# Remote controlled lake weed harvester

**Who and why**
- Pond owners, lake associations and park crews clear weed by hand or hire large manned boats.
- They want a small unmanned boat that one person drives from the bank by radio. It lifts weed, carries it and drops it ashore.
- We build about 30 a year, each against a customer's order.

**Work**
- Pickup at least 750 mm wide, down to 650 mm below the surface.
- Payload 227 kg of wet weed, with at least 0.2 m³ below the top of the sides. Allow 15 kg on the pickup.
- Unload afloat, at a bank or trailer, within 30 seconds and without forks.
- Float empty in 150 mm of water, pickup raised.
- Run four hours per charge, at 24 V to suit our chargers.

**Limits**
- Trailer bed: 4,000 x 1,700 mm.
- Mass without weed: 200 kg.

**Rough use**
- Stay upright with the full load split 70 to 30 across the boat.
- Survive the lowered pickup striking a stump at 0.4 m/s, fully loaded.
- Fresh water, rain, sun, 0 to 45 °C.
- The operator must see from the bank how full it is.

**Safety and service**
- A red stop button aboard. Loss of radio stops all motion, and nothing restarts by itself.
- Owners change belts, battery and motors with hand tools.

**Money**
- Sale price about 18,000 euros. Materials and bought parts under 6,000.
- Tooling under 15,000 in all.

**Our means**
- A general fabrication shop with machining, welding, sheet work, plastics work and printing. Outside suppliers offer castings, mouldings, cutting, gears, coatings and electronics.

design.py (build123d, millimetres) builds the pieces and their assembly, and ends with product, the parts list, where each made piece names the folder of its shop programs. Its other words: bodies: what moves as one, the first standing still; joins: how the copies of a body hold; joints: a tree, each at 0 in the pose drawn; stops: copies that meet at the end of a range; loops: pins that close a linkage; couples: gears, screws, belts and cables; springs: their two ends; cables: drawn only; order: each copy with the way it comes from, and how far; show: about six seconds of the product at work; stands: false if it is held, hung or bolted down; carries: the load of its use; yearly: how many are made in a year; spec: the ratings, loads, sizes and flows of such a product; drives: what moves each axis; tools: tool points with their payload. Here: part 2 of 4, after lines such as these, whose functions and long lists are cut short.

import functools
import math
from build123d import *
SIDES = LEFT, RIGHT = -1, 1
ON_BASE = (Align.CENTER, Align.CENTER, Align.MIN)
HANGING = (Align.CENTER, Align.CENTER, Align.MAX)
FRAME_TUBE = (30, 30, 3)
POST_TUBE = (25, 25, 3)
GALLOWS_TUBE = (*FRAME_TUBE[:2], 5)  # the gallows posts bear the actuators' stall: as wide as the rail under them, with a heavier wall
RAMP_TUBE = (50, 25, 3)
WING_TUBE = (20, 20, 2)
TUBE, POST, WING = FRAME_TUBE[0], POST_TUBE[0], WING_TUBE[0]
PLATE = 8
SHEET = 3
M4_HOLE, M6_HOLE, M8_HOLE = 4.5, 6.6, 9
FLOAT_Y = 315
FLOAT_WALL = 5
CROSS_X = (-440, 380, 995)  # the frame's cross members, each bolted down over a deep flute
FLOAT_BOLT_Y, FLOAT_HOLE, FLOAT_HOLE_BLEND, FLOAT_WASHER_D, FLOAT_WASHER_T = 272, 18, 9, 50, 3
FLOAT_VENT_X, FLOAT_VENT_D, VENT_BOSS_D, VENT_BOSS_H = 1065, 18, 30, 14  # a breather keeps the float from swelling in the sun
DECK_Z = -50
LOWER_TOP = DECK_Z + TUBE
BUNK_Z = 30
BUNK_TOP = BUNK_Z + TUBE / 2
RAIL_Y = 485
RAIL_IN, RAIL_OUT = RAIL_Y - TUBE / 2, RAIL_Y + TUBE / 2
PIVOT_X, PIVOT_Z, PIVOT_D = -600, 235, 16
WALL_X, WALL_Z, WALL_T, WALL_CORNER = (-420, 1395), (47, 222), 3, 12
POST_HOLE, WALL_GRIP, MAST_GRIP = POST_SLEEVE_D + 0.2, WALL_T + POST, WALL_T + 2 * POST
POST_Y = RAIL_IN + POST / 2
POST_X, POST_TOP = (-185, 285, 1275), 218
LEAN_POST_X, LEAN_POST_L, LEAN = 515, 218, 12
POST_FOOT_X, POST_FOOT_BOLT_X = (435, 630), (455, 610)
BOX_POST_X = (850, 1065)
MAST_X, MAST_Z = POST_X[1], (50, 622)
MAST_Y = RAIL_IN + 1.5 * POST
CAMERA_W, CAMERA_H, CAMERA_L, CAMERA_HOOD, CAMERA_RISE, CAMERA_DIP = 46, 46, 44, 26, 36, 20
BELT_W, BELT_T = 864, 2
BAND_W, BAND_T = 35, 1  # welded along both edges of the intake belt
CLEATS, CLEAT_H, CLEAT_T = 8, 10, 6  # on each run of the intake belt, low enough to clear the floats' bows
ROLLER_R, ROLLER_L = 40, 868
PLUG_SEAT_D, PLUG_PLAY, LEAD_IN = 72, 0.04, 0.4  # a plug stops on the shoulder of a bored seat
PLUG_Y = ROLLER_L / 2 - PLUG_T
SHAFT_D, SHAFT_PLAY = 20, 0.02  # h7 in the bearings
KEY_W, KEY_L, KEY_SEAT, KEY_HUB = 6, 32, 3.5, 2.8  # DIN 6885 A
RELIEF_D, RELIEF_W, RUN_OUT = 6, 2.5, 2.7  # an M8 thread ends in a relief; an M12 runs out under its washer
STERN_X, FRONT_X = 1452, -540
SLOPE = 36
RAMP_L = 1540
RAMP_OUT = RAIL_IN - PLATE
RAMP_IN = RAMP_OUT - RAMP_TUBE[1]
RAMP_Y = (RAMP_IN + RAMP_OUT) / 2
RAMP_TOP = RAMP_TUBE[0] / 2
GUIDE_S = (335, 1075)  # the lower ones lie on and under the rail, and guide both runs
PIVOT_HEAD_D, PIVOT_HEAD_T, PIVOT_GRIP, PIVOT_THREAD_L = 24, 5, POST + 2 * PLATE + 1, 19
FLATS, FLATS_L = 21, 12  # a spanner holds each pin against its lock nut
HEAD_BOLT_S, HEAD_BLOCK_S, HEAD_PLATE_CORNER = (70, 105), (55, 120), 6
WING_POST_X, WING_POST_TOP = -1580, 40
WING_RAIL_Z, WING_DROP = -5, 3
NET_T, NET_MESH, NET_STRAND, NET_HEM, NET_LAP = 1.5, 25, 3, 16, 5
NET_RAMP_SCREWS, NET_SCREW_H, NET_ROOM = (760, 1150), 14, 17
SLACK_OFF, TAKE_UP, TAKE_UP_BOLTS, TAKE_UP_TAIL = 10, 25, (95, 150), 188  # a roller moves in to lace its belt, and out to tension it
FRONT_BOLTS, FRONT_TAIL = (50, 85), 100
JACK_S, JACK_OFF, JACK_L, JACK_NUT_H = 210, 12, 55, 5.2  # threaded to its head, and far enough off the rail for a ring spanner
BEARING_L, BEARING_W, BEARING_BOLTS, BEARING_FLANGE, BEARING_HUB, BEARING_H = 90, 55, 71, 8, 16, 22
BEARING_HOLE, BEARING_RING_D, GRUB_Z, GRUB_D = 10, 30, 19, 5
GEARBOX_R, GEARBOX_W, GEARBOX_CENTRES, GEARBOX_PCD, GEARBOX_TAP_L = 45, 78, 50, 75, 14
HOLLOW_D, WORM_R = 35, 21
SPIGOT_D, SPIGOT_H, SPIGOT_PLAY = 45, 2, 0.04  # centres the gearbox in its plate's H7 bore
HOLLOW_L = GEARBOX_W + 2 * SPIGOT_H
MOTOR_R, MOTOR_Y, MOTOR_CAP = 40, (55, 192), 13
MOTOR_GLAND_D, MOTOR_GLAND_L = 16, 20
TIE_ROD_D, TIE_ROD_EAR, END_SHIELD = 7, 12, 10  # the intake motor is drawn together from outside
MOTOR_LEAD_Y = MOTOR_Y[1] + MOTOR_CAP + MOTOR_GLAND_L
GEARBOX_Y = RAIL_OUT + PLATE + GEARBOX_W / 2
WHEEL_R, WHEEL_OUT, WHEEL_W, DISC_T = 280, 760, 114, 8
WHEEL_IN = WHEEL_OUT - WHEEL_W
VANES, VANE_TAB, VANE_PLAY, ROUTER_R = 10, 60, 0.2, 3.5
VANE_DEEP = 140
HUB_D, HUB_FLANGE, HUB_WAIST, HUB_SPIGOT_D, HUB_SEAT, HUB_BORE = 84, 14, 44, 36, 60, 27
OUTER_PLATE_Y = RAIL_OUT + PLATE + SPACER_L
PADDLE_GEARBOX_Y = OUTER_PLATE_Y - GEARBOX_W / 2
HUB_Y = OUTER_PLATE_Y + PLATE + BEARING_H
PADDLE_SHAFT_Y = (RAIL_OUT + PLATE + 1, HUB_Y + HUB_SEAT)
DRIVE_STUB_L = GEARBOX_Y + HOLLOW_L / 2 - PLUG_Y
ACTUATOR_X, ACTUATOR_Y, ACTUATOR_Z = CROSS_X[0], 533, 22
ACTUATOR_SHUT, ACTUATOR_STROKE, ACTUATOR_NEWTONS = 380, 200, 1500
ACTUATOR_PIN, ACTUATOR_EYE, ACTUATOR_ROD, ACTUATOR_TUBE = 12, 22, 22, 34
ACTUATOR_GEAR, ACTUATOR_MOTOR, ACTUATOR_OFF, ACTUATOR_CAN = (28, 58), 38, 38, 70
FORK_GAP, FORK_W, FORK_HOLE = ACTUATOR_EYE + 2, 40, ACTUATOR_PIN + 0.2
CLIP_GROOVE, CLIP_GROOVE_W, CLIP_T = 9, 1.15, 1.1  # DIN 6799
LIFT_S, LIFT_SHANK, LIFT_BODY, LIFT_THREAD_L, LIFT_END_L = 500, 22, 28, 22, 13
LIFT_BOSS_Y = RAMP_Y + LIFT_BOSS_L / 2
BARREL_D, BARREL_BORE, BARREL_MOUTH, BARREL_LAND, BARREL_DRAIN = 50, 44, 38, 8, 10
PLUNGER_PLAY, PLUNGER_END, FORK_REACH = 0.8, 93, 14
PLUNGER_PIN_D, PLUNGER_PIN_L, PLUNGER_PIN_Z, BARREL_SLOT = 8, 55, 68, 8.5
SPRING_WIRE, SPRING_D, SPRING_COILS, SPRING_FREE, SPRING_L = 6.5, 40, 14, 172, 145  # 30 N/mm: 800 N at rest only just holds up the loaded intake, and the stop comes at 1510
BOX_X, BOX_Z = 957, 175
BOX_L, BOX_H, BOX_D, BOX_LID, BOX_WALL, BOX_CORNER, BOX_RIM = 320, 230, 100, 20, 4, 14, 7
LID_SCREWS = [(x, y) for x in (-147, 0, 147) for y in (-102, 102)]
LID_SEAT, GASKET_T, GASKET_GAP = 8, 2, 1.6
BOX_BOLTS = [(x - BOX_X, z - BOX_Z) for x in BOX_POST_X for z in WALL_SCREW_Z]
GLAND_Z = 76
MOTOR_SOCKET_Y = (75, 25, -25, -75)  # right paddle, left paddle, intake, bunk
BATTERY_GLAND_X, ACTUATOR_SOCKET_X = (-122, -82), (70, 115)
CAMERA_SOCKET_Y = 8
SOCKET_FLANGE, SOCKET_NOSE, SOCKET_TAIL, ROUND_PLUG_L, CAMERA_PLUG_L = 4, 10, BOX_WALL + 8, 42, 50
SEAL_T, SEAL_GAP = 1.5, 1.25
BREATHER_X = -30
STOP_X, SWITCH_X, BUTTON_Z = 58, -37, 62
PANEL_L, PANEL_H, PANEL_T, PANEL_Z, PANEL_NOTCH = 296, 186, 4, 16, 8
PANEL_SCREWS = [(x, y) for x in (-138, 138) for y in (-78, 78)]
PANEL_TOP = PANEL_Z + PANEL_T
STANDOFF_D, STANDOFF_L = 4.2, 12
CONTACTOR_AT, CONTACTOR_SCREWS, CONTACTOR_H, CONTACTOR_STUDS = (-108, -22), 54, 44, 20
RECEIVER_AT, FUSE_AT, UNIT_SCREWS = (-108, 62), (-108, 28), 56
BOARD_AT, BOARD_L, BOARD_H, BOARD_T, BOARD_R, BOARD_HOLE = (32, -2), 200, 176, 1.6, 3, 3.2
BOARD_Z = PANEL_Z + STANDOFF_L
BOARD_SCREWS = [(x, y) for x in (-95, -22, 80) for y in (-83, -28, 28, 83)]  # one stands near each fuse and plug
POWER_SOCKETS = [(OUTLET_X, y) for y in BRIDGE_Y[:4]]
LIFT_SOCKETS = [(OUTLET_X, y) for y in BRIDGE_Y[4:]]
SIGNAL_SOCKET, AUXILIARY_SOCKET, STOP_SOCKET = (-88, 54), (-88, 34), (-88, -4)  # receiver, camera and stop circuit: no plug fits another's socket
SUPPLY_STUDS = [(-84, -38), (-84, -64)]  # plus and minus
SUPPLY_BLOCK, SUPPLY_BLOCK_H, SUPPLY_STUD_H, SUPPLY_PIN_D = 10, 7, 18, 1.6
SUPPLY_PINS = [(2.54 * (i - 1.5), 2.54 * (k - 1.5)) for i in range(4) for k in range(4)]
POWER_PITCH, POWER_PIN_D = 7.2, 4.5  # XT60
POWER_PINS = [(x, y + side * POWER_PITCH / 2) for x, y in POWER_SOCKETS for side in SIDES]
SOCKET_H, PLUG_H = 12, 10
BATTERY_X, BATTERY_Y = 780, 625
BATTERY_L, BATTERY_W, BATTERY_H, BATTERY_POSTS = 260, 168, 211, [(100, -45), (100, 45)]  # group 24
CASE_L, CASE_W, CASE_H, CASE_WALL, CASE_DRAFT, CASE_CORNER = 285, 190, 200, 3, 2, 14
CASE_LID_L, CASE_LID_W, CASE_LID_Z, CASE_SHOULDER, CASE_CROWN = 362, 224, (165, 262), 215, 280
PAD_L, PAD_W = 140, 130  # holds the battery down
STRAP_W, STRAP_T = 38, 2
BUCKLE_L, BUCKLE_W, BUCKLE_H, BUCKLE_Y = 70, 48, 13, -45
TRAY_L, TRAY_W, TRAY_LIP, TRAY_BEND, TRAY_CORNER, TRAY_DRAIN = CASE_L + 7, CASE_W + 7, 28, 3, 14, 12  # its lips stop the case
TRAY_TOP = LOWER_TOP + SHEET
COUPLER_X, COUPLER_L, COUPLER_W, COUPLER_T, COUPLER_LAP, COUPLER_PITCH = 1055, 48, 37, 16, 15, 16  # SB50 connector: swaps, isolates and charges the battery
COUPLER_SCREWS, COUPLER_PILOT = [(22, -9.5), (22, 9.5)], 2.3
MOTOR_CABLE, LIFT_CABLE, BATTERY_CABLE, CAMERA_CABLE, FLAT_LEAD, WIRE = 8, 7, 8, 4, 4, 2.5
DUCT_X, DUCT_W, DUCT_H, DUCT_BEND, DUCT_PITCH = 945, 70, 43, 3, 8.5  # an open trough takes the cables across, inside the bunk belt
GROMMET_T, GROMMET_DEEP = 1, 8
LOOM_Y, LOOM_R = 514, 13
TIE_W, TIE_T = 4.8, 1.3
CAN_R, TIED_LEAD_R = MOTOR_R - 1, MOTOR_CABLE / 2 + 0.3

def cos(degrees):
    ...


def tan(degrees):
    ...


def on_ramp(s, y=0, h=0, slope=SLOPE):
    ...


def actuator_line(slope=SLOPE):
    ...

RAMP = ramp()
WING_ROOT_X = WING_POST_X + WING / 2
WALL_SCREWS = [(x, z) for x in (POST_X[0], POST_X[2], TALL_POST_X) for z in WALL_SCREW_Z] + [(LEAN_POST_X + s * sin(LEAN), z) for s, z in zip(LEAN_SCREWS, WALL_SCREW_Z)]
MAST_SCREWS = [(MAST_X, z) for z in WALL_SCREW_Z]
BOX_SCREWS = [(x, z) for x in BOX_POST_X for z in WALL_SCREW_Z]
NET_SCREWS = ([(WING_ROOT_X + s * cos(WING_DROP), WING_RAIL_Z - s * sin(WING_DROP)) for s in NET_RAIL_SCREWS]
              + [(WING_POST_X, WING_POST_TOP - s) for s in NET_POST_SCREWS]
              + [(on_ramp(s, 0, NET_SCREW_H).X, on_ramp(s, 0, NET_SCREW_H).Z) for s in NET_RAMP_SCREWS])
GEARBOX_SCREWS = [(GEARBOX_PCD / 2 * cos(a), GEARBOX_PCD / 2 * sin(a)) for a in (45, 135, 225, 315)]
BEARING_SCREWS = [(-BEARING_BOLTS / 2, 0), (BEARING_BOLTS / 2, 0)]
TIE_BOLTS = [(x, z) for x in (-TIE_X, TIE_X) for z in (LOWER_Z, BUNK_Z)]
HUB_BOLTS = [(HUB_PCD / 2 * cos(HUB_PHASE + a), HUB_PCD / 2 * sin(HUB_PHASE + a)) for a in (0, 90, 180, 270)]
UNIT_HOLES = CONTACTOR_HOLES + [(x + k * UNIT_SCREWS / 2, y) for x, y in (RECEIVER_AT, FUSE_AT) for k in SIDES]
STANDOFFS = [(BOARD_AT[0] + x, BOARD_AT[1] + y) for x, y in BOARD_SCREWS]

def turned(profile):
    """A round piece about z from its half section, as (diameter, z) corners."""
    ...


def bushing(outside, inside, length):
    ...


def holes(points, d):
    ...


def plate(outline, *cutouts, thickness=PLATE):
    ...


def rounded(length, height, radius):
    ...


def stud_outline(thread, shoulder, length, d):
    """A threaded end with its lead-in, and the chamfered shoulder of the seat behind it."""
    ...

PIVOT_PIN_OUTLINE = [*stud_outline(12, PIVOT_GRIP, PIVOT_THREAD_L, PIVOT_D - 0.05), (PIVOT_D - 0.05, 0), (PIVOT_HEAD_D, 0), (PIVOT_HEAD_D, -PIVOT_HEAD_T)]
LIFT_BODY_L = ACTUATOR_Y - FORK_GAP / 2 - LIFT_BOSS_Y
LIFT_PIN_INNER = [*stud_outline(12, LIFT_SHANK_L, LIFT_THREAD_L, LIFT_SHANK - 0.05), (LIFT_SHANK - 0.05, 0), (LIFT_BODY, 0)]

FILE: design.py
LIFT_PIN_OUTER = [(d, -z) for d, z in [*stud_outline(8, LIFT_BODY_L + FORK_GAP, LIFT_END_L, ACTUATOR_PIN), (ACTUATOR_PIN, LIFT_BODY_L), (LIFT_BODY - 4, LIFT_BODY_L), (LIFT_BODY, LIFT_BODY_L - 2)]]
CLIP_Z = FORK_W + 0.5
ACTUATOR_PIN_OUTLINE = [(ACTUATOR_PIN - 1.6, CLIP_Z + 4.5), (ACTUATOR_PIN, CLIP_Z + 3.7), (ACTUATOR_PIN, 0), (ACTUATOR_PIN + 6, 0), (ACTUATOR_PIN + 6, -4)]


def pin(outline, *grooves):
    """A solid pin with grooves, each as its diameter, the z of one flank, and its width from there."""
    blank = turned([(0, outline[0][1]), *outline, (0, outline[-1][1])])
    with BuildPart() as piece:
        add(blank)
        for d, z, width in grooves:
            with BuildSketch(Plane.XY.offset(z)):
                Circle(d)
                Circle(d / 2, mode=Mode.SUBTRACT)
            extrude(amount=width, mode=Mode.SUBTRACT)
    return piece.part


def with_flats(blank, z, length):
    with BuildPart() as piece:
        add(blank)
        with Locations(*[(0, side * FLATS, z) for side in SIDES]):
            Box(2 * FLATS, FLATS, length, align=ON_BASE, mode=Mode.SUBTRACT)
    return piece.part


def make_pivot_pin():
    return with_flats(pin(PIVOT_PIN_OUTLINE), -PIVOT_HEAD_T, PIVOT_HEAD_T)


def make_lift_pin():
    return with_flats(pin(LIFT_PIN_INNER + LIFT_PIN_OUTER[::-1], (RELIEF_D, -LIFT_BODY_L - FORK_GAP, -RELIEF_W)), -LIFT_BODY_L, FLATS_L)


def make_actuator_pin():
    return pin(ACTUATOR_PIN_OUTLINE, (CLIP_GROOVE, CLIP_Z, CLIP_GROOVE_W))


PLUNGER_D = BARREL_BORE - PLUNGER_PLAY
PLUNGER_OUTLINE = [(FORK_W - 2, -FORK_REACH), (FORK_W, 1 - FORK_REACH), (FORK_W, FORK_REACH), (PLUNGER_D, FORK_REACH + 2), (PLUNGER_D, PLUNGER_END - 1), (PLUNGER_D - 2, PLUNGER_END)]


def make_plunger():
    """Its fork takes the actuator's rear eye, on a pin along y."""
    blank = pin(PLUNGER_OUTLINE)
    with BuildPart() as plunger:
        add(blank)
        Box(PLUNGER_D, FORK_GAP, 2 * FORK_REACH, mode=Mode.SUBTRACT)
        Cylinder(FORK_HOLE / 2, FORK_W, rotation=(90, 0, 0), mode=Mode.SUBTRACT)
        with Locations((0, 0, PLUNGER_PIN_Z)):
            Cylinder(PLUNGER_PIN_D / 2, BARREL_D, rotation=(0, 90, 0), mode=Mode.SUBTRACT)
    return plunger.part


def make_relief_spring():
    return bushing(SPRING_D, SPRING_D - 2 * SPRING_WIRE, SPRING_L)


# ---------------------------------------------------------------- paddle wheels

HUB_Z = (WHEEL_IN + DISC_T - HUB_Y, WHEEL_OUT - DISC_T - HUB_Y)
HUB_WAIST_Z = (HUB_Z[0] + HUB_FLANGE, HUB_Z[1] - HUB_FLANGE)


def make_hub():
    low, high = HUB_Z
    blank = turned([(SHAFT_D + 1, 0), (HUB_SPIGOT_D - 1, 0), (HUB_SPIGOT_D, 0.5), (HUB_SPIGOT_D, low), (HUB_D, low), (HUB_D, HUB_WAIST_Z[0]), (HUB_WAIST, HUB_WAIST_Z[0]),
                    (HUB_WAIST, HUB_WAIST_Z[1]), (HUB_D, HUB_WAIST_Z[1]), (HUB_D, high), (HUB_BORE, high), (HUB_BORE, HUB_SEAT), (SHAFT_D, HUB_SEAT), (SHAFT_D, 0.5)])
    with BuildPart() as hub:
        add(blank)
        Box(SHAFT_D / 2 + KEY_HUB, KEY_W, HUB_SEAT, align=(Align.MIN, Align.CENTER, Align.MIN), mode=Mode.SUBTRACT)
        with Locations(*HUB_BOLTS):
            Hole(4)  # tapped M8 in both flanges
    return hub.part


def make_paddle_disc():
    with BuildPart() as disc:
        with BuildSketch():
            Circle(WHEEL_R)
            with PolarLocations(WHEEL_R, VANES):
                RectangleRounded(2 * (VANE_TAB + ROUTER_R), DISC_T + VANE_PLAY, ROUTER_R, mode=Mode.SUBTRACT)
            Circle(HUB_SPIGOT_D / 2 + 0.15, mode=Mode.SUBTRACT)
            with Locations(*HUB_BOLTS):
                Circle(M8_HOLE / 2, mode=Mode.SUBTRACT)
        extrude(amount=DISC_T)
    return disc.part


def make_vane():
    with BuildPart() as vane:
        with BuildSketch():
            Rectangle(VANE_DEEP, WHEEL_W - 2 * DISC_T, align=(Align.MAX, Align.CENTER))
            Rectangle(VANE_TAB, WHEEL_W, align=(Align.MAX, Align.CENTER))
            with Locations(*[(-VANE_TAB - ROUTER_R, side * (WHEEL_W / 2 - DISC_T)) for side in SIDES]):
                Circle(ROUTER_R, mode=Mode.SUBTRACT)  # relief beside each tab
        extrude(amount=DISC_T)
    return vane.part


# ---------------------------------------------------------------- control panel and board

def make_panel():
    return plate(rounded(PANEL_L, PANEL_H, PANEL_NOTCH), holes(PANEL_SCREWS, M4_HOLE), holes(STANDOFFS, STANDOFF_D), holes(UNIT_HOLES, 4), thickness=PANEL_T)


def make_controller_board():
    stud_pins = holes([(x + u, y + v) for x, y in SUPPLY_STUDS for u, v in SUPPLY_PINS], SUPPLY_PIN_D)
    return plate(rounded(BOARD_L, BOARD_H, BOARD_R), holes(BOARD_SCREWS, BOARD_HOLE), holes(POWER_PINS, POWER_PIN_D), stud_pins, thickness=BOARD_T)


# ---------------------------------------------------------------- standard fasteners

def hexagon(across_flats, start, height):
    with BuildPart() as prism:
        with BuildSketch(Plane.XY.offset(start)):
            RegularPolygon(across_flats / 2, 6, major_radius=False)
        extrude(amount=height)
    return prism.part


def shank(d, length):
    return [(0, -length), (0.85 * d, -length), (d, 0.6 - length), (d, 0)]


def socket_screw(d, length, head, key, deep):
    """head: its outline, from the bearing face up."""
    top = head[-1][1]
    blank, socket = turned([*shank(d, length), *head, (0, top)]), hexagon(key, top - deep, deep)
    with BuildPart() as screw:
        add(blank)
        add(socket, mode=Mode.SUBTRACT)
    return screw.part


def make_cap_screw(d, length):
    """ISO 4762."""
    head, key = {3: (5.5, 2.5), 4: (7, 3), 6: (10, 5), 8: (13, 6)}[d]
    return socket_screw(d, length, [(head, 0), (head, 0.9 * d), (0.9 * head, d)], key, 0.55 * d)


def make_button_screw(d, length):
    """ISO 7380."""
    head, height, key = {4: (7.6, 2.2, 2.5), 6: (10.5, 3.3, 4), 8: (14, 4.4, 5)}[d]
    return socket_screw(d, length, [(head, 0), (head, 0.15 * height), (0.88 * head, 0.45 * height), (0.68 * head, 0.75 * height), (0.47 * head, height)], key, 0.6 * height)


def make_set_screw(d, length):
    """ISO 4026."""
    with BuildPart() as screw:
        Cylinder(d / 2, length, align=HANGING)
        chamfer(screw.edges().filter_by(GeomType.CIRCLE), 0.1 * d)
        with BuildSketch():
            RegularPolygon(d / 4, 6, major_radius=False)
        extrude(amount=-0.4 * d, mode=Mode.SUBTRACT)
    return screw.part


def make_hex_bolt(d, length):
    """ISO 4017."""
    flats, height = {6: (10, 4), 8: (13, 5.3)}[d]
    stem, head = turned([*shank(d, length), (0, 0)]), hexagon(flats, 0, height)
    with BuildPart() as bolt:
        add(stem)
        add(head)
    return bolt.part


def make_tapping_screw(d, length):
    head, height = 1.9 * d, 0.8 * d
    blank = turned([(0, -length), (0.2 * d, -length), (d, 0.8 * d - length), (d, 0), (head, 0), (head, 0.55 * height), (0.65 * head, height), (0, height)])
    with BuildPart() as screw:
        add(blank)
        with Locations(Pos(0, 0, height), Pos(0, 0, height) * Rot(0, 0, 90)):
            Box(0.9 * d, 0.2 * d, height, mode=Mode.SUBTRACT)
    return screw.part


def make_lock_nut(d):
    """ISO 7040."""
    flats, body, height = {6: (10, 5.2, 7), 8: (13, 6.8, 9.2), 12: (18, 10.8, 14.4)}[d]
    prism = hexagon(flats, 0, body)
    with BuildPart() as nut:
        add(prism)
        with Locations((0, 0, body)):
            Cone(0.47 * flats, 0.4 * flats, height - body, align=ON_BASE)
        Hole(d / 2)
    return nut.part


def make_washer(bore, outside, thickness):
    return turned([(bore, 0), (outside, 0), (outside, thickness), (bore, thickness)])


def make_e_clip():
    with BuildPart() as clip:
        with BuildSketch():
            Circle(9.25)
            Circle(CLIP_GROOVE / 2, mode=Mode.SUBTRACT)
            Polygon((0, -3.8), (3, -3.8), (10, -6), (10, 6), (3, 3.8), (0, 3.8), align=None, mode=Mode.SUBTRACT)
        extrude(amount=CLIP_T)
    return clip.part


def make_spring_pin(d, length):
    """ISO 8752."""
    with BuildPart() as roll:
        Cylinder(d / 2, length)
        chamfer(roll.edges().filter_by(GeomType.CIRCLE), 1.3, 0.6)
        Hole(0.3 * d)
        Box(0.7, d, length, align=(Align.CENTER, Align.MAX, Align.CENTER), mode=Mode.SUBTRACT)
    return roll.part


def make_key():
    with BuildPart() as key:
        with BuildSketch():
            SlotOverall(KEY_L, KEY_W)
        extrude(amount=KEY_W)
        chamfer(key.faces().filter_by(Plane.XY).edges(), 0.3)
    return key.part


def make_standoff():
    return make_washer(3, STANDOFF_D, STANDOFF_L)


def ribbed_plug(section):
    width, bore = section[0], section[0] - 2 * section[2]
    sleeve_w = bore - 3
    with BuildPart() as plug:
        Box(width, width, 4, align=ON_BASE)
        fillet(plug.edges().group_by(Axis.Z)[-1], 1.6)
        Box(sleeve_w, sleeve_w, 13, align=HANGING)
        with Locations((0, 0, -3), (0, 0, -7), (0, 0, -11)):
            Box(bore, bore, 1)
        Box(sleeve_w - 3, sleeve_w - 3, 13, align=HANGING, mode=Mode.SUBTRACT)
    return plug.part


def make_tube_plug():
    return ribbed_plug(POST_TUBE)


def make_gallows_plug():
    return ribbed_plug(GALLOWS_TUBE)


def make_rail_plug():
    return ribbed_plug(FRAME_TUBE)


def make_bar_plug():
    return ribbed_plug(WING_TUBE)


def make_vent_boss():
    """Its nose centres it in the deck while it is spun."""
    return turned([(12, -FLOAT_WALL), (FLOAT_VENT_D, -FLOAT_WALL), (FLOAT_VENT_D, 0), (VENT_BOSS_D, 0), (VENT_BOSS_D, VENT_BOSS_H), (12, VENT_BOSS_H)])


def make_duct_grommet():
    """It lies over the end of the duct's floor, which comes from -x."""
    width = DUCT_W - 2 * (SHEET + DUCT_BEND)
    with BuildPart() as grommet:
        with Locations((GROMMET_T, 0, -GROMMET_T)):
            Box(GROMMET_DEEP + GROMMET_T, width, SHEET + 2 * GROMMET_T, align=(Align.MAX, Align.CENTER, Align.MIN))
        fillet(grommet.edges().filter_by(Axis.Y).group_by(Axis.X)[-1], GROMMET_T)
        Box(GROMMET_DEEP, width, SHEET, align=(Align.MAX, Align.CENTER, Align.MIN), mode=Mode.SUBTRACT)
    return grommet.part


def tie_round(room, head_at):
    with BuildPart() as tie:
        with BuildSketch():
            offset(room, TIE_T)
            with Locations(head_at):
                Rectangle(7, 7)
            add(room, mode=Mode.SUBTRACT)
        extrude(amount=TIE_W / 2, both=True)
    return tie.part


def cable_tie(side_of_tube, bundle_at, bundle_r):
    """A strap drawn round a square tube and the cables beside it."""
    with BuildSketch() as room:
        Rectangle(side_of_tube, side_of_tube)
        with Locations(bundle_at):
            Circle(bundle_r)
        make_hull()
    return tie_round(room.sketch, (side_of_tube / 2 + TIE_T, side_of_tube / 4) if bundle_at[1] else (0, -side_of_tube / 2 - TIE_T))


def make_lead_tie(radius, rods=False):
    """A strap drawn round a barrel or a motor, and the lead that lies on it at +x."""
    with BuildSketch() as room:
        Circle(radius)
        with Locations((radius + TIED_LEAD_R, 0)):
            Circle(TIED_LEAD_R)
        if rods:
            with PolarLocations(MOTOR_R + TIE_ROD_D / 2, 4, 45):
                Circle(TIE_ROD_D / 2)
        make_hull()
    return tie_round(room.sketch, (0, radius + TIE_T))


def make_loom_tie():
    return cable_tie(TUBE, (LOOM_Y - RAIL_Y, -BUNK_Z), LOOM_R)


def make_mast_tie():
    return cable_tie(POST, (POST / 2 + CAMERA_CABLE / 2 + 0.3, 0), CAMERA_CABLE / 2 + 0.3)


# ---------------------------------------------------------------- bearings, gearmotors, actuators, belts and nets

def make_bearing_housing():
    with BuildPart() as housing:
        with BuildSketch():
            Circle(BEARING_W / 2)
            with Locations(*BEARING_SCREWS):
                Circle((BEARING_L - BEARING_BOLTS) / 2)
            make_hull()
        extrude(amount=BEARING_FLANGE)
        with Locations((0, 0, BEARING_FLANGE)):
            Cone(BEARING_W / 2 - 2, BEARING_W / 2 - 3.5, BEARING_HUB - BEARING_FLANGE, align=ON_BASE)
        with Locations((0, 0, BEARING_HUB)):
            CounterBoreHole(BEARING_RING_D / 2 + 0.05, 19, 1.5)  # the seal lies a little deep
        with Locations(*BEARING_SCREWS):
            Hole(BEARING_HOLE / 2)
    return housing.part


GRUBS = [Pos(0, 0, GRUB_Z) * Rot(0, 0, turn) * Pos(BEARING_RING_D / 2, 0, 0) * Rot(0, 90, 0) for turn in (120, 240)]


def make_bearing_ring():
    blank = turned([(SHAFT_D, 1), (BEARING_RING_D, 1), (BEARING_RING_D, BEARING_H), (SHAFT_D, BEARING_H)])
    with BuildPart() as ring:
        add(blank)
        with Locations(*GRUBS):
            Cylinder(GRUB_D / 2, 2 * GRUB_D + 2, mode=Mode.SUBTRACT)
    return ring.part


def make_gearbox():
    """The worm box: its output runs along z, its worm along y."""
    face, flange, neck = GEARBOX_W / 2, MOTOR_Y[0], GEARBOX_R + 2
    with BuildPart() as box:
        Cylinder(GEARBOX_R, GEARBOX_W)
        with BuildSketch(Plane.XY.offset(face), Plane.XY.offset(-face)):
            Circle(GEARBOX_R - 3)
            Circle(HOLLOW_D / 2 + 9, mode=Mode.SUBTRACT)
            with Locations(*GEARBOX_SCREWS):
                Circle(7, mode=Mode.SUBTRACT)
            with PolarLocations(0, 2, 45, 180):
                Rectangle(2 * GEARBOX_R, 4, mode=Mode.SUBTRACT)
        extrude(amount=5, both=True, mode=Mode.SUBTRACT)
        with BuildSketch():
            with Locations((WORM_R / 2 + 2, 0)):
                RectangleRounded(2 * GEARBOX_R + WORM_R + 4, 2 * GEARBOX_R, 12)
        extrude(amount=face - 16, both=True)
        with Locations(Location((GEARBOX_CENTRES, 0), (90, 0, 0))):
            Cylinder(WORM_R + 5, 2 * neck)
        with Locations(Location((GEARBOX_CENTRES, flange), (90, 0, 0))):
            Cylinder(MOTOR_R, flange - neck, align=ON_BASE)
        Cylinder((SPIGOT_D - SPIGOT_PLAY) / 2, HOLLOW_L)
        chamfer(box.edges().group_by(Axis.Z)[0] + box.edges().group_by(Axis.Z)[-1], LEAD_IN)
        Hole(HOLLOW_D / 2 + 0.05)
        with Locations(*[(x, y, side * face) for x, y in GEARBOX_SCREWS for side in SIDES]):
            Cylinder(3, 2 * GEARBOX_TAP_L, mode=Mode.SUBTRACT)
    return box.part


def make_gearbox_output():
    with BuildPart() as quill:
        Cylinder(HOLLOW_D / 2, HOLLOW_L)
        Hole(SHAFT_D / 2)
        Box(SHAFT_D / 2 + KEY_HUB, KEY_W, HOLLOW_L, align=(Align.MIN, Align.CENTER, Align.CENTER), mode=Mode.SUBTRACT)
    return quill.part


def make_motor():
    return turned([(0, MOTOR_Y[0]), (2 * MOTOR_R - 2, MOTOR_Y[0]), (2 * MOTOR_R - 2, MOTOR_Y[1]), (0, MOTOR_Y[1])])


def make_motor_cap():
    low, top, d = MOTOR_Y[1], MOTOR_Y[1] + MOTOR_CAP, 2 * MOTOR_R
    blank = turned([(0, low), (d, low), (d, top - 3), (d - 6, top), (MOTOR_GLAND_D, top), (MOTOR_GLAND_D, MOTOR_LEAD_Y - 3), (MOTOR_GLAND_D - 5, MOTOR_LEAD_Y), (0, MOTOR_LEAD_Y)])
    gland = hexagon(MOTOR_GLAND_D + 3, top, 5)
    with BuildPart() as cap:
        add(blank)
        add(gland)
        with Locations((0, 0, top)):
            with PolarLocations(MOTOR_R - 10, 2):
                Cylinder(4, 5)  # heads of the tie bolts
    return cap.part


def make_tied_motor_cap():
    """The cap, the front end shield, and the four rods between their ears."""
    cap, (low, high), rods = make_motor_cap(), MOTOR_Y, PolarLocations(MOTOR_R + TIE_ROD_D / 2, 4, 45)
    with BuildPart() as frame:
        with BuildSketch(Plane.XY.offset(low), Plane.XY.offset(high)):
            Circle(MOTOR_R)
            with rods:
                Circle(TIE_ROD_EAR / 2)
            Circle(MOTOR_R - 1, mode=Mode.SUBTRACT)
        extrude(amount=END_SHIELD)
        with BuildSketch(Plane.XY.offset(low)):
            with rods:
                Circle(TIE_ROD_D / 2)
        extrude(amount=high - low + MOTOR_CAP)
        add(cap)
    return frame.part


ACTUATOR_NOSE = ACTUATOR_SHUT - ACTUATOR_ROD


def make_actuator_housing():
    """The rear pin lies along y at the origin, the rod points to +z, the motor lies at -x."""
    low, high = ACTUATOR_GEAR
    with BuildPart() as housing:
        with BuildSketch(Plane.XY.offset(low)):
            with Locations((-ACTUATOR_OFF / 2, 0)):
                SlotCenterToCenter(ACTUATOR_OFF, ACTUATOR_MOTOR + 6)
        extrude(amount=high - low)
        fillet(housing.faces().filter_by(Plane.XY).edges(), 2.5)
        Box(ACTUATOR_EYE + 2, ACTUATOR_EYE, low, align=ON_BASE)
        Cylinder(ACTUATOR_EYE / 2 + 1, ACTUATOR_EYE, rotation=(90, 0, 0))
        Cylinder(ACTUATOR_PIN / 2 + 0.1, ACTUATOR_EYE, rotation=(90, 0, 0), mode=Mode.SUBTRACT)
        with Locations((-ACTUATOR_OFF, 0, low)):
            Cylinder(7, 12, align=HANGING)  # cable gland
        with Locations((0, 0, high)):
            Cylinder(ACTUATOR_TUBE / 2, ACTUATOR_NOSE - high, align=ON_BASE)
        with Locations((-ACTUATOR_OFF, 0, high)):
            Cylinder(ACTUATOR_MOTOR / 2, ACTUATOR_CAN, align=ON_BASE)
        with Locations((0, 0, ACTUATOR_NOSE)):
            Cylinder(ACTUATOR_TUBE / 2 + 1, 14, align=HANGING)  # end cap with the wiper
            Hole(ACTUATOR_ROD / 2 + 0.1, ACTUATOR_NOSE - high)
    return housing.part


def make_actuator_rod():
    with BuildPart() as rod:
        with Locations((0, 0, ACTUATOR_GEAR[1])):
            Cylinder(ACTUATOR_ROD / 2, ACTUATOR_SHUT + 13 - ACTUATOR_GEAR[1], align=ON_BASE)
        chamfer(rod.edges().group_by(Axis.Z)[-1], 2)
        with Locations((0, 0, ACTUATOR_SHUT)):
            Cylinder(ACTUATOR_PIN / 2 + 0.1, 2 * ACTUATOR_ROD, rotation=(90, 0, 0), mode=Mode.SUBTRACT)
    return rod.part


def belt(centres, thickness=BELT_T, width=BELT_W):
    with BuildPart() as loop:
        with BuildSketch(Plane.XZ):
            with Locations((-centres / 2, 0)):
                SlotCenterToCenter(centres, 2 * (ROLLER_R + thickness))
                SlotCenterToCenter(centres, 2 * ROLLER_R, mode=Mode.SUBTRACT)
        extrude(amount=width / 2, both=True)
    return loop.part


def make_bunk_belt():
    return belt(STERN_X - FRONT_X)


def make_intake_belt():
    web, band = belt(RAMP_L), belt(RAMP_L, BELT_T + BAND_T, BAND_W)
    pitch = (RAMP_L + math.pi * (ROLLER_R + BELT_T / 2)) / CLEATS  # even all the way round
    with BuildPart() as loop:
        add(web)
        with GridLocations(0, BELT_W - BAND_W, 1, 2):
            add(band)
        with Locations(*[((k + 0.5 - CLEATS / 2) * pitch - RAMP_L / 2, 0, side * (ROLLER_R + BELT_T + CLEAT_H / 2)) for k in range(CLEATS) for side in SIDES]):
            Box(CLEAT_T, BELT_W - 2 * BAND_W, CLEAT_H)
    return loop.part


def make_net():
    """Square mesh inside a hem, between the wing's post and rail and the intake's rail."""
    front, root = WING_POST_X - NET_HEM / 2, on_ramp(LIFT_S + 70, 0, NET_SCREW_H - NET_LAP)
    top = lambda x: WING_RAIL_Z + NET_HEM / 2 - (x - WING_ROOT_X) * tan(WING_DROP)
    foot = lambda x: root.Z - (root.X - x) * tan(SLOPE)
    with BuildSketch() as outline:
        Polygon((front, foot(front)), (root.X, root.Z), (root.X, top(root.X)), (front, top(front)), align=None)
        with Locations(Location((on_ramp(RAMP_L).X, on_ramp(RAMP_L).Z), SLOPE)):
            Rectangle(2 * (JACK_S + NET_ROOM), 2 * NET_ROOM, mode=Mode.SUBTRACT)  # round the take-up
    opening, meshes = NET_MESH - NET_STRAND, []
    for x in range(round(front + NET_HEM), round(root.X), NET_MESH):
        for drop in range(NET_HEM, round(top(x) - foot(x)), NET_MESH):
            upper = [(u, top(u) - drop) for u in (x + opening, x)]
            lower = [(u, max(z - opening, foot(u) + NET_HEM / cos(SLOPE))) for u, z in upper[::-1]]
            if upper[0][1] - lower[1][1] > NET_STRAND:
                meshes.append(Wire.make_polygon(upper + lower))
    with BuildPart() as net:
        extrude(Face(outline.face().outer_wire(), meshes + list(holes(NET_SCREWS, 4.6).wires())), amount=NET_T, dir=(0, 0, 1), clean=False)
    return net.part


def make_camera():
    """It looks toward -x and swings about y."""
    with BuildPart() as camera:
        Box(CAMERA_L, CAMERA_W, CAMERA_H)
        fillet(camera.edges().filter_by(Axis.X), 8)
        with BuildSketch(Plane.YZ.offset(-CAMERA_L / 2)):
            Circle(CAMERA_H / 2 - 0.5)
        extrude(amount=-CAMERA_HOOD)
        with BuildSketch(Plane.YZ.offset(-CAMERA_L / 2 - CAMERA_HOOD)):
            Circle(CAMERA_H / 2 - 3)
        extrude(amount=8, mode=Mode.SUBTRACT)
        with Locations((17 - CAMERA_L / 2 - CAMERA_HOOD, 0, 0)):
            Sphere(13)  # lens
        with Locations(*[(0, side * CAMERA_W / 2, 0) for side in SIDES]):
            Cylinder(2, 18, rotation=(90, 0, 0), mode=Mode.SUBTRACT)
    return camera.part


# ---------------------------------------------------------------- control box

MOTOR_PORTS = [Plane((BOX_L / 2, y, GLAND_Z), z_dir=(1, 0, 0), x_dir=(0, 1, 0)).location for y in MOTOR_SOCKET_Y]
BATTERY_PORTS, ACTUATOR_PORTS = [[Plane((x, -BOX_H / 2, GLAND_Z), z_dir=(0, -1, 0), x_dir=(0, 0, 1)).location for x in row] for row in (BATTERY_GLAND_X, ACTUATOR_SOCKET_X)]
PORTS = MOTOR_PORTS + BATTERY_PORTS + ACTUATOR_PORTS
CAMERA_PORT = Plane((-BOX_L / 2, CAMERA_SOCKET_Y, GLAND_Z), z_dir=(-1, 0, 0), x_dir=(0, 1, 0)).location
BREATHER = Plane((BREATHER_X, -BOX_H / 2, GLAND_Z), z_dir=(0, -1, 0), x_dir=(1, 0, 0)).location
STOP, SWITCH = [Plane((x, BOX_H / 2, BUTTON_Z), z_dir=(0, 1, 0), x_dir=(1, 0, 0)).location for x in (STOP_X, SWITCH_X)]
GLAND_H, LEGEND_T = 26, 0.8
STOP_DEEP, SWITCH_DEEP = 47, 28
STOP_TERMINALS = (10, 28)  # from contact to contact, and between the two terminals of each


def box_rim(inset=0):
    """The face that the lid seals on: the wall's lip and the six screw columns."""
    with BuildSketch() as rim:
        RectangleRounded(BOX_L - 2 * inset, BOX_H - 2 * inset, BOX_CORNER - inset)
        RectangleRounded(BOX_L - 2 * BOX_RIM, BOX_H - 2 * BOX_RIM, BOX_CORNER - BOX_RIM, mode=Mode.SUBTRACT)
        with Locations(*LID_SCREWS):
            Circle(8)
    return rim.sketch


def make_control_box():
    rim = box_rim()
    with BuildPart() as box:
        with BuildSketch():
            RectangleRounded(BOX_L, BOX_H, BOX_CORNER)
        extrude(amount=BOX_D)
        with BuildSketch(Plane.XY.offset(BOX_WALL)):
            RectangleRounded(BOX_L - 2 * BOX_WALL, BOX_H - 2 * BOX_WALL, BOX_CORNER - BOX_WALL)
        extrude(amount=BOX_D, mode=Mode.SUBTRACT)
        with BuildSketch(Plane.XY.offset(BOX_D)):
            add(rim)
        extrude(amount=-6)
        with Locations(*LID_SCREWS):
            Cylinder(8, BOX_D, align=ON_BASE)
        with Locations(*PANEL_SCREWS):
            Cylinder(6, PANEL_Z, align=ON_BASE)
        with Locations(*BOX_BOLTS):
            Cylinder(8, PANEL_Z - 1, align=ON_BASE)
            Cylinder(3, 12, align=ON_BASE, mode=Mode.SUBTRACT)  # blind M6 inserts
        with Locations(*[(x, y, BOX_D) for x, y in LID_SCREWS], *[(x, y, PANEL_Z) for x, y in PANEL_SCREWS]):
            Hole(2, 12)  # M4 inserts
        for places, d in ((PORTS, 20.2), ([CAMERA_PORT, BREATHER, SWITCH], 12.2), ([STOP], 22.3)):
            with Locations(*places):
                Hole(d / 2, BOX_WALL + 1)
    return box.part

def make_box_lid():
    rim = box_rim()
    with BuildPart() as lid:
        with BuildSketch():
            RectangleRounded(BOX_L, BOX_H, BOX_CORNER)
        extrude(amount=BOX_LID)
        fillet(lid.edges().group_by(Axis.Z)[-1], 4)
        with BuildSketch():
            RectangleRounded(BOX_L - 2 * BOX_RIM, BOX_H - 2 * BOX_RIM, BOX_CORNER - BOX_RIM)
            add(rim, mode=Mode.SUBTRACT)
        extrude(amount=BOX_LID - BOX_WALL, mode=Mode.SUBTRACT)
        with BuildSketch():
            RectangleRounded(BOX_L - 3, BOX_H - 3, BOX_CORNER - 1.5)
        extrude(amount=GASKET_GAP, mode=Mode.SUBTRACT)
        with Locations(*[(x, y, BOX_LID) for x, y in LID_SCREWS]):
            CounterBoreHole(M4_HOLE / 2, 4.25, BOX_LID - LID_SEAT)
    return lid.part


def make_lid_gasket():
    return plate(box_rim(2), holes(LID_SCREWS, M4_HOLE), thickness=GASKET_T)


def gland(thread, flats, height, bore):
    d, tail = 0.92 * flats, -BOX_WALL - 8
    blank = turned([(bore + 2, tail), (thread, tail), (thread, 0), (d, 0), (d, 6), (0.8 * flats, 6), (0.8 * flats, 8), (d, 8), (d, 0.75 * height), (bore + 5, height), (bore, height), (bore, 8), (bore + 2, 6)])
    body, dome = hexagon(flats, 0, 6), hexagon(flats, 8, 0.35 * height)
    with BuildPart() as piece:
        add(body)
        add(dome)
        Hole(0.4 * flats)
        add(blank)
    return piece.part


def make_gland():
    return gland(20, 25, GLAND_H, BATTERY_CABLE)


def round_socket(thread, flats):
    """A sealed socket in the box's wall. The key in its nose takes only its own plug."""
    top, flange = SOCKET_FLANGE + SOCKET_NOSE, hexagon(flats, 0, SOCKET_FLANGE)
    with BuildPart() as housing:
        with Locations((0, 0, -SOCKET_TAIL)):
            Cylinder(thread / 2, SOCKET_TAIL + top, align=ON_BASE)
        add(flange)
        with BuildSketch(Plane.XY.offset(top)):
            Circle(0.35 * thread)
            with Locations((0.35 * thread, 0)):
                Rectangle(2, 2, mode=Mode.SUBTRACT)
        extrude(amount=-SOCKET_NOSE, mode=Mode.SUBTRACT)
    return housing.part


def round_plug(thread, length):
    ring, insert = 1.25 * thread, 0.7 * thread - 0.2
    blank = turned([(0, 1), (insert - 1, 1), (insert, 1.5), (insert, SOCKET_NOSE), (thread, SOCKET_NOSE), (thread, 1), (ring, 1), (ring, 1.5 * SOCKET_NOSE),
                    (thread, 1.6 * SOCKET_NOSE), (thread, length - 8), (0.6 * thread, length), (0, length)])
    with BuildPart() as housing:
        add(blank)
        with Locations((insert / 2, 0)):
            Box(2.2, 2.2, SOCKET_NOSE, align=ON_BASE, mode=Mode.SUBTRACT)
        with PolarLocations(ring / 2 + 1, 10):
            Hole(1.6)
    return housing.part


def panel_nut(thread, flats, height):
    prism = hexagon(flats, 0, height)
    with BuildPart() as nut:
        add(prism)
        Hole(thread / 2)
    return nut.part


def make_breather():
    return turned([(0, 2), (7, 2), (7, -BOX_WALL - 7), (12, -BOX_WALL - 7), (12, 0), (17, 0), (17, 5), (14, 7), (0, 7)])


def make_stop_body():
    return turned([(0, -13), (22, -13), (22, 0), (29.5, 0), (29.5, 10), (27.5, 11), (18.3, 11), (18.3, 5), (0, 5)])


def make_stop_head():
    with BuildPart() as head:
        with Locations((0, 0, 20)):
            Cylinder(20, 19, align=ON_BASE)
        fillet(head.edges().group_by(Axis.Z)[-1], 9.5)
        fillet(head.edges().group_by(Axis.Z)[0], 1.5)
        with Locations((0, 0, 10)):
            Cylinder(9.15, 12, align=ON_BASE)
    return head.part


def make_stop_nut():
    with BuildPart() as nut:
        Cylinder(14.5, 6, align=ON_BASE)
        with PolarLocations(14.5, 12):
            Hole(1.45)
        Hole(11)
    return nut.part


def make_stop_contacts():
    with BuildPart() as contacts:
        with Locations((0, 0, -13)):
            Box(29.5, 29.5, 6, align=HANGING)
        fillet(contacts.edges().filter_by(Axis.Z), 2)
        with Locations((0, 0, -19)):
            with GridLocations(STOP_TERMINALS[0], 0, 2, 1):
                Box(9.7, 38, STOP_DEEP - 19, align=HANGING)
        with Locations((0, 0, -STOP_DEEP)):
            with GridLocations(*STOP_TERMINALS, 2, 2):
                Cylinder(3.25, 2, mode=Mode.SUBTRACT)  # terminal screws
    return contacts.part


def make_main_switch():
    with BuildPart() as switch:
        Box(29, 17.5, 20, align=HANGING)
        Cylinder(6, 12, align=ON_BASE)
        Cone(2, 3, 27, align=ON_BASE)
        with Locations((-8, 0, -20), (8, 0, -20)):
            Box(0.8, 6.3, SWITCH_DEEP - 20, align=HANGING)
    return switch.part


def make_switch_boot():
    blank = turned([(12, 0), (16, 0), (16, 9), (10, 14), (9.5, 24), (6, 26), (0, 26), (0, 23.5), (6.5, 23.5), (6.5, 12), (12, 8.5)])
    nut = panel_nut(12, 17, 5)
    with BuildPart() as boot:
        add(blank)
        add(nut)
    return boot.part


def eared(pitch):
    with BuildSketch() as foot:
        SlotCenterToCenter(pitch, 11)
        with GridLocations(pitch, 0, 2, 1):
            Circle(M4_HOLE / 2, mode=Mode.SUBTRACT)
    return foot.sketch


COIL_TAB_X, COIL_TAB_Z, STUD_TOP = 6, 30, CONTACTOR_H + 12


def make_contactor():
    foot, nut = eared(CONTACTOR_SCREWS), hexagon(8, CONTACTOR_H, 5)
    with BuildPart() as contactor:
        extrude(foot, amount=4)
        Cylinder(21, CONTACTOR_H, align=ON_BASE)
        with GridLocations(0, CONTACTOR_STUDS, 1, 2):
            add(nut)
            Cylinder(2.5, STUD_TOP, align=ON_BASE)
        with Locations((20, -COIL_TAB_X, COIL_TAB_Z), (20, COIL_TAB_X, COIL_TAB_Z)):
            Box(2, 6.3, 8)
    return contactor.part


RECEIVER_H = 15


def make_receiver():
    foot = eared(UNIT_SCREWS)
    with BuildPart() as receiver:
        with BuildSketch():
            RectangleRounded(44, 28, 3)
        extrude(amount=RECEIVER_H)
        chamfer(receiver.edges().group_by(Axis.Z)[-1], 1)
        extrude(foot, amount=4)
        with Locations((-14, 14, 8), (14, 14, 8)):
            Cylinder(1.5, 24, rotation=(-90, 0, 0), align=ON_BASE)  # aerials
    return receiver.part


FUSE_TAB_X, FUSE_TAB_TOP = 16, 22


def make_control_fuse():
    foot = eared(UNIT_SCREWS)
    with BuildPart() as holder:
        extrude(foot, amount=4)
        Box(40, 14, 14, align=ON_BASE)
        Box(19, 5, FUSE_TAB_TOP, align=ON_BASE)  # the blade fuse
        with GridLocations(2 * FUSE_TAB_X, 0, 2, 1):
            Box(0.8, 6.3, FUSE_TAB_TOP, align=ON_BASE)
    return holder.part


def connector_outline(length, width, inset=0):
    """A housing with two cut corners, so that its plug goes in one way only."""
    with BuildSketch() as outline:
        Rectangle(length - 2 * inset, width - 2 * inset)
        chamfer(outline.vertices().group_by(Axis.X)[-1], 2.5 - inset / 2)
    return outline.sketch


def socket(length, width):
    outside, inside = connector_outline(length, width), connector_outline(length, width, 1)
    with BuildPart() as housing:
        extrude(outside, amount=SOCKET_H)
        extrude(Pos(0, 0, SOCKET_H) * inside, amount=-7, mode=Mode.SUBTRACT)
    return housing.part


def plug(length, width):
    outside, inside = connector_outline(length, width), connector_outline(length, width, 0.98)
    with BuildPart() as housing:
        extrude(outside, amount=PLUG_H)
        extrude(inside, amount=-7)
    return housing.part


POWER_PLUG, LIFT_PLUG, SIGNAL_PLUG, AUXILIARY_PLUG, STOP_PLUG = (16, 8.2), (13, 9), (10, 7), (7, 6), (14, 10)


def make_supply_stud():
    nut = hexagon(8, SUPPLY_BLOCK_H, 7)
    with BuildPart() as terminal:
        Box(SUPPLY_BLOCK, SUPPLY_BLOCK, SUPPLY_BLOCK_H, align=ON_BASE)
        Cylinder(2.5, SUPPLY_STUD_H, align=ON_BASE)
        add(nut)
    return terminal.part


# ---------------------------------------------------------------- battery

POST_H, FUSE_H = 14, 16


def make_battery():
    with BuildPart() as battery:
        with BuildSketch():
            RectangleRounded(BATTERY_L, BATTERY_W, 8)
        extrude(amount=BATTERY_H)
        chamfer(battery.edges().group_by(Axis.Z)[-1], 3)
        with Locations(*[(x, y, BATTERY_H) for x, y in BATTERY_POSTS]):
            Cylinder(11, 5, align=ON_BASE)
            Cylinder(4, 5 + POST_H, align=ON_BASE)
    return battery.part


def make_terminal_fuse():
    with BuildPart() as fuse:
        Box(22, 22, FUSE_H, align=ON_BASE)
        fillet(fuse.edges().filter_by(Axis.Z), 3)
        Hole(4)
    return fuse.part


ALONG = (Align.MIN, Align.CENTER, Align.MIN)


def make_battery_socket():
    """Its leads enter at x = 0."""
    with BuildPart() as housing:
        Box(COUPLER_L, COUPLER_W, COUPLER_T, align=ALONG)
        chamfer(housing.edges().filter_by(Axis.X), 1.5)
        with Locations((COUPLER_L - COUPLER_LAP, 0, 2)):
            Box(COUPLER_LAP, COUPLER_W - 4, COUPLER_T - 4, align=ALONG, mode=Mode.SUBTRACT)
        with Locations(*COUPLER_SCREWS):
            Hole(1.85)
    return housing.part


def make_battery_plug():
    with BuildPart() as housing:
        with Locations((COUPLER_LAP, 0)):
            Box(COUPLER_L - COUPLER_LAP, COUPLER_W, COUPLER_T, align=ALONG)
        chamfer(housing.edges().filter_by(Axis.X), 1.5)
        with Locations((0, 0, 1.98)):
            Box(COUPLER_LAP, COUPLER_W - 3.96, COUPLER_T - 3.96, align=ALONG)
    return housing.part


def make_battery_case():
    with BuildPart() as case:
        with BuildSketch():
            RectangleRounded(CASE_L, CASE_W, CASE_CORNER)
        extrude(amount=CASE_H, taper=-CASE_DRAFT)
        with BuildSketch(Plane.XY.offset(CASE_WALL)):
            RectangleRounded(CASE_L - 2 * CASE_WALL, CASE_W - 2 * CASE_WALL, CASE_CORNER - CASE_WALL)
        extrude(amount=CASE_H, taper=-CASE_DRAFT, mode=Mode.SUBTRACT)
    return case.part


CROWN_W, LID_RIB_X = CASE_LID_W - 40, (BUCKLE_W / 2 + 4, 60, 95)


def hood(inset):
    """The lid's skin, or with an inset the room under it."""
    low, high = CASE_LID_Z
    with BuildPart() as body:
        for z, length, width in ((low, CASE_LID_L, CASE_LID_W), (CASE_SHOULDER - inset / 2, CASE_LID_L, CASE_LID_W), (high - inset, CASE_CROWN, CROWN_W)):
            with BuildSketch(Plane.XY.offset(z)):
                RectangleRounded(length - 2 * inset, width - 2 * inset, 28 - inset)
        loft(ruled=True)
    return body.part


def make_case_lid():
    skin, room = hood(0), hood(CASE_WALL)
    with BuildPart() as lid:
        add(skin)
        add(room, mode=Mode.SUBTRACT)
        with Locations(*[(x, side * (CASE_LID_W / 2 - 1), CASE_H) for x in (-100, 0, 100) for side in SIDES]):
            Box(20, 28, 6, align=ON_BASE)  # these pads lie on the rim of the case
        add(skin, mode=Mode.INTERSECT)
        with Locations(*[(side * x, 0, CASE_LID_Z[1]) for x in LID_RIB_X for side in SIDES]):
            Box(5, CROWN_W - 20, 6)  # ribs, the middle two beside the strap
        with Locations(*[(side * x, k * CASE_LID_W / 2, CASE_LID_Z[0]) for x in LID_RIB_X[1:] for side in SIDES for k in SIDES]):
            Box(5, 2 * CASE_WALL, CASE_SHOULDER - CASE_LID_Z[0], align=ON_BASE)  # the outer four go on down the skirt
    return lid.part


def make_battery_pad():
    return plate(rounded(PAD_L, PAD_W, 10), thickness=CASE_LID_Z[1] - 2 * CASE_WALL - BATTERY_H)


def make_battery_strap():
    """In the plane across the hull: round the lid, and under the tray. Its tail runs from the buckle down the inboard shoulder."""
    low, high = CASE_LID_Z
    half = [(TRAY_W / 2 + SHEET, -SHEET), (CASE_LID_W / 2, low), (CASE_LID_W / 2, CASE_SHOULDER), (CROWN_W / 2, high)]
    with BuildSketch() as room:
        Polygon(*half, *[(-y, z) for y, z in half[::-1]], align=None)
    with BuildPart() as strap:
        with BuildSketch():
            offset(room.sketch, 2 * STRAP_T)
            with Locations((BUCKLE_Y - BUCKLE_L / 2, CASE_SHOULDER)):
                Rectangle(CASE_LID_W, high, align=(Align.MAX, Align.MIN), mode=Mode.INTERSECT)
            offset(room.sketch, STRAP_T, mode=Mode.ADD)
            add(room.sketch, mode=Mode.SUBTRACT)
        extrude(amount=STRAP_W / 2, both=True)
    return strap.part


def make_strap_buckle():
    with BuildPart() as buckle:
        with BuildSketch():
            RectangleRounded(BUCKLE_W, BUCKLE_L, 5)
            with GridLocations(BUCKLE_W + 20, 0, 2, 1):
                Circle(15, mode=Mode.SUBTRACT)  # where finger and thumb press it open
        extrude(amount=BUCKLE_H)
        chamfer(buckle.edges().group_by(Axis.Z)[-1], 1.5)
        with Locations((0, 0, BUCKLE_H)):
            with GridLocations(0, BUCKLE_L - 16, 1, 2):
                Box(STRAP_W + 1, 4, BUCKLE_H, mode=Mode.SUBTRACT)
    return buckle.part


# ---------------------------------------------------------------- where each copy lies in the hull

FLIP = Rot(180, 0, 0)


def upright(x, y, z, turn=0):
    """A piece in the plane of the hull's side, its x turned up from aft by turn."""
    return Pos(x, y, z) * Rot(90, 0, 0) * Rot(0, 0, turn)


def on_side(side, x, y, z, turn=0, thickness=PLATE):
    """A plate whose inner face lies y from the keel line."""
    return upright(x, side * y + (thickness if side == RIGHT else 0), z, turn)


def outward(side, x, y, z):
    return Plane((x, side * y, z), x_dir=(1, 0, 0), z_dir=(0, side, 0)).location


def inward(side, x, y, z):
    return outward(side, x, y, z) * FLIP


def athwart(x, z, side=RIGHT):
    return Pos(x, 0, z) * Rot(0, 0, 90 * side)


def across_hull(side, x, y, z):
    """A piece in a plane across the hull, its x outboard and its y up."""
    return athwart(x, z, side) * Pos(y, 0, 0) * Rot(90, 0, 0)


def on_barrels(aft):
    """A plate across each spring barrel, its forward face so far aft of the actuator's pin."""
    return [across_hull(side, ACTUATOR_X + aft + PLATE / 2, ACTUATOR_Y, ACTUATOR_Z) * Pos(0, 0, -PLATE / 2) for side in SIDES]


def pattern(places, points, z=0):
    return [place * Pos(x, y, z) for place in places for x, y in points]


def behind(places, grip):
    """The nut's place, at the far end of what each screw grips."""
    return [place * Pos(0, 0, -grip) * FLIP for place in places]


def raised(places, z):
    return [place * Pos(0, 0, z) for place in places]


def keyed(shaft_place, z):
    return shaft_place * Plane((SHAFT_D / 2 - KEY_SEAT, 0, z), x_dir=(0, 0, 1), z_dir=(1, 0, 0)).location


WASHER_T, WIDE_WASHER_T, END_WASHER_T, LIFT_WASHER_T, PIVOT_WASHER_T = 1.6, 2, 4, 5, 3
BOX = upright(BOX_X, LEFT * (RAIL_IN + POST), BOX_Z)
BOARD = BOX * Pos(*BOARD_AT, BOARD_Z)
CASE = Pos(BATTERY_X, BATTERY_Y, TRAY_TOP)
CAMERA = Pos(MAST_X, LEFT * MAST_Y, MAST_Z[1] + CAMERA_RISE) * Rot(0, -CAMERA_DIP, 0)
FLOATS = [Pos(0, side * FLOAT_Y, DECK_Z) for side in SIDES]
ROLLERS = [Pos(STERN_X, 0, BUNK_Z), Pos(FRONT_X, 0, BUNK_Z), RAMP, RAMP * Pos(-RAMP_L, 0, 0)]
STERN, FRONT, HEAD, FOOT = range(4)
ROLLER_ENDS = [roller * outward(side, 0, PLUG_Y, 0) for roller in ROLLERS for side in SIDES]
DRIVE_STUBS = [ROLLER_ENDS[2 * STERN], ROLLER_ENDS[2 * HEAD]]
PADDLE_SHAFTS = [outward(side, 0, PADDLE_SHAFT_Y[0], 0) for side in SIDES]
HUBS = [outward(side, 0, HUB_Y, 0) for side in SIDES]
HUB_SEATS = [hub * Pos(x, y, z) * turn for hub in HUBS for z, turn in ((WHEEL_IN - HUB_Y, FLIP), (WHEEL_OUT - HUB_Y, Rot())) for x, y in HUB_BOLTS]
BEARINGS = ([outward(side, 0, y + PLATE, 0) for y in (RAIL_OUT, OUTER_PLATE_Y) for side in SIDES]
            + [ROLLERS[k] * inward(side, 0, RAIL_OUT, 0) for k in (STERN, HEAD) for side in SIDES])
DRIVE_BEARINGS = [BEARINGS[k] for k in (2, 3, 4, 6)]
PADDLE_DRIVES = [upright(0, side * PADDLE_GEARBOX_Y, 0) for side in SIDES]
BUNK_DRIVE = Plane((STERN_X, LEFT * GEARBOX_Y, BUNK_Z), x_dir=(-1, 0, 0), z_dir=(0, 1, 0)).location
INTAKE_DRIVE = RAMP * upright(0, LEFT * GEARBOX_Y, 0, 90)
MOTOR = Pos(GEARBOX_CENTRES, 0, 0) * Rot(-90, 0, 0)
ACTUATORS = [Plane((ACTUATOR_X, side * ACTUATOR_Y, ACTUATOR_Z), x_dir=Vector(0, -1, 0).cross(actuator_line()), z_dir=actuator_line()).location for side in SIDES]
BARRELS = [Plane((ACTUATOR_X, side * ACTUATOR_Y, ACTUATOR_Z), x_dir=(0, 0, 1), z_dir=(1, 0, 0)).location for side in SIDES]
LIFT_PINS = [RAMP * inward(side, -LIFT_S, LIFT_BOSS_Y, 0) for side in SIDES]
PIVOT_PINS = [inward(side, PIVOT_X, RAIL_IN + POST, PIVOT_Z) for side in SIDES]
ACTUATOR_PINS = [inward(side, ACTUATOR_X, ACTUATOR_Y + FORK_W / 2, ACTUATOR_Z) for side in SIDES]
JACKS = ([Plane((STERN_X - JACK_S, side * RAIL_OUT, BUNK_Z), x_dir=(0, side, 0), z_dir=(-1, 0, 0)).location for side in SIDES]
         + [RAMP * Plane((JACK_S - RAMP_L, side * RAMP_OUT, 0), x_dir=(0, side, 0), z_dir=(1, 0, 0)).location for side in SIDES])
FLOAT_BOLTS = [Pos(x, side * (FLOAT_Y + k * FLOAT_BOLT_Y), DECK_Z) for side in SIDES for k in SIDES for x in CROSS_X]
SHOES = [athwart(x, LOWER_TOP, side) for side in SIDES for x in CROSS_X]
GUIDES = [RAMP * Plane((-s, side * RAMP_Y, face * RAMP_TOP), x_dir=(-side * face, 0, 0), z_dir=(0, 0, face)).location
          for s, face in ((GUIDE_S[0], 1), (GUIDE_S[1], 1), (GUIDE_S[1], -1)) for side in SIDES]
STERN_SLOTS = [outward(side, STERN_X - s, RAIL_OUT + PLATE, BUNK_Z) for side in SIDES for s in TAKE_UP_BOLTS]
FOOT_SLOTS = [RAMP * outward(side, s - RAMP_L, RAMP_OUT + PLATE, 0) for side in SIDES for s in TAKE_UP_BOLTS]
FRONT_PLATE_BOLTS = [outward(side, FRONT_X + s, RAIL_OUT, BUNK_Z) for side in SIDES for s in FRONT_BOLTS]
POST_FOOT_BOLTS = [Pos(x, side * RAIL_Y, BUNK_TOP + PLATE) for side in SIDES for x in POST_FOOT_BOLT_X]
HEAD_BOLTS = [RAMP * outward(side, -s, RAIL_OUT + PLATE, 0) for side in SIDES for s in HEAD_BOLT_S]
HEAD_SEATS, FOOT_SEATS = behind(HEAD_BOLTS, RAIL_OUT + PLATE - RAMP_IN), behind(FOOT_SLOTS, PLATE + RAMP_TUBE[1])
TIES = [outward(side, x, OUTER_PLATE_Y + PLATE, z) for side in SIDES for x, z in TIE_BOLTS]
STERN_SEATS, POST_FOOT_SEATS, TIE_SEATS = behind(STERN_SLOTS, PLATE + TUBE), behind(POST_FOOT_BOLTS, PLATE + TUBE), behind(TIES, OUTER_PLATE_Y + PLATE - RAIL_IN)
RAIL_SEATS = FRONT_PLATE_BOLTS + STERN_SEATS + TIE_SEATS + POST_FOOT_SEATS
WALL_SEATS = [inward(side, x, RAIL_IN - WALL_T, z) for side in SIDES for x, z in WALL_SCREWS] + [inward(RIGHT, x, RAIL_IN - WALL_T, z) for x, z in MAST_SCREWS]
MAST_SEATS = [inward(LEFT, x, RAIL_IN - WALL_T, z) for x, z in MAST_SCREWS]
BOX_SEATS = [inward(LEFT, x, RAIL_IN - WALL_T, z) for x, z in BOX_SCREWS]
WALL_NUT_SEATS = behind(WALL_SEATS, WALL_GRIP) + behind(MAST_SEATS, MAST_GRIP)
SHAFT_ENDS = raised(HUBS, HUB_SEAT) + raised(DRIVE_STUBS, DRIVE_STUB_L)
WALL_POSTS = [(x, side) for side in SIDES for x in POST_X] + [(x, LEFT) for x in BOX_POST_X]
LEANING_POSTS = [upright(LEAN_POST_X, side * POST_Y, BUNK_TOP + PLATE, 90 - LEAN) for side in SIDES]
SOCKETS = {"Power": [BOARD * Pos(x, y, BOARD_T) * Rot(0, 0, 90) for x, y in POWER_SOCKETS],
           "Lift": pattern([BOARD], LIFT_SOCKETS, BOARD_T),
           "Signal": pattern([BOARD], [SIGNAL_SOCKET], BOARD_T),
           "Auxiliary": pattern([BOARD], [AUXILIARY_SOCKET], BOARD_T),
           "Stop": pattern([BOARD], [STOP_SOCKET], BOARD_T)}
ROUND_SOCKETS = {kind: raised([BOX * port for port in ports], SEAL_GAP) for kind, ports in (("Motor", MOTOR_PORTS), ("Actuator", ACTUATOR_PORTS), ("Camera", [CAMERA_PORT]))}
CONTACTOR = BOX * Pos(*CONTACTOR_AT, PANEL_TOP) * Rot(0, 0, 90)
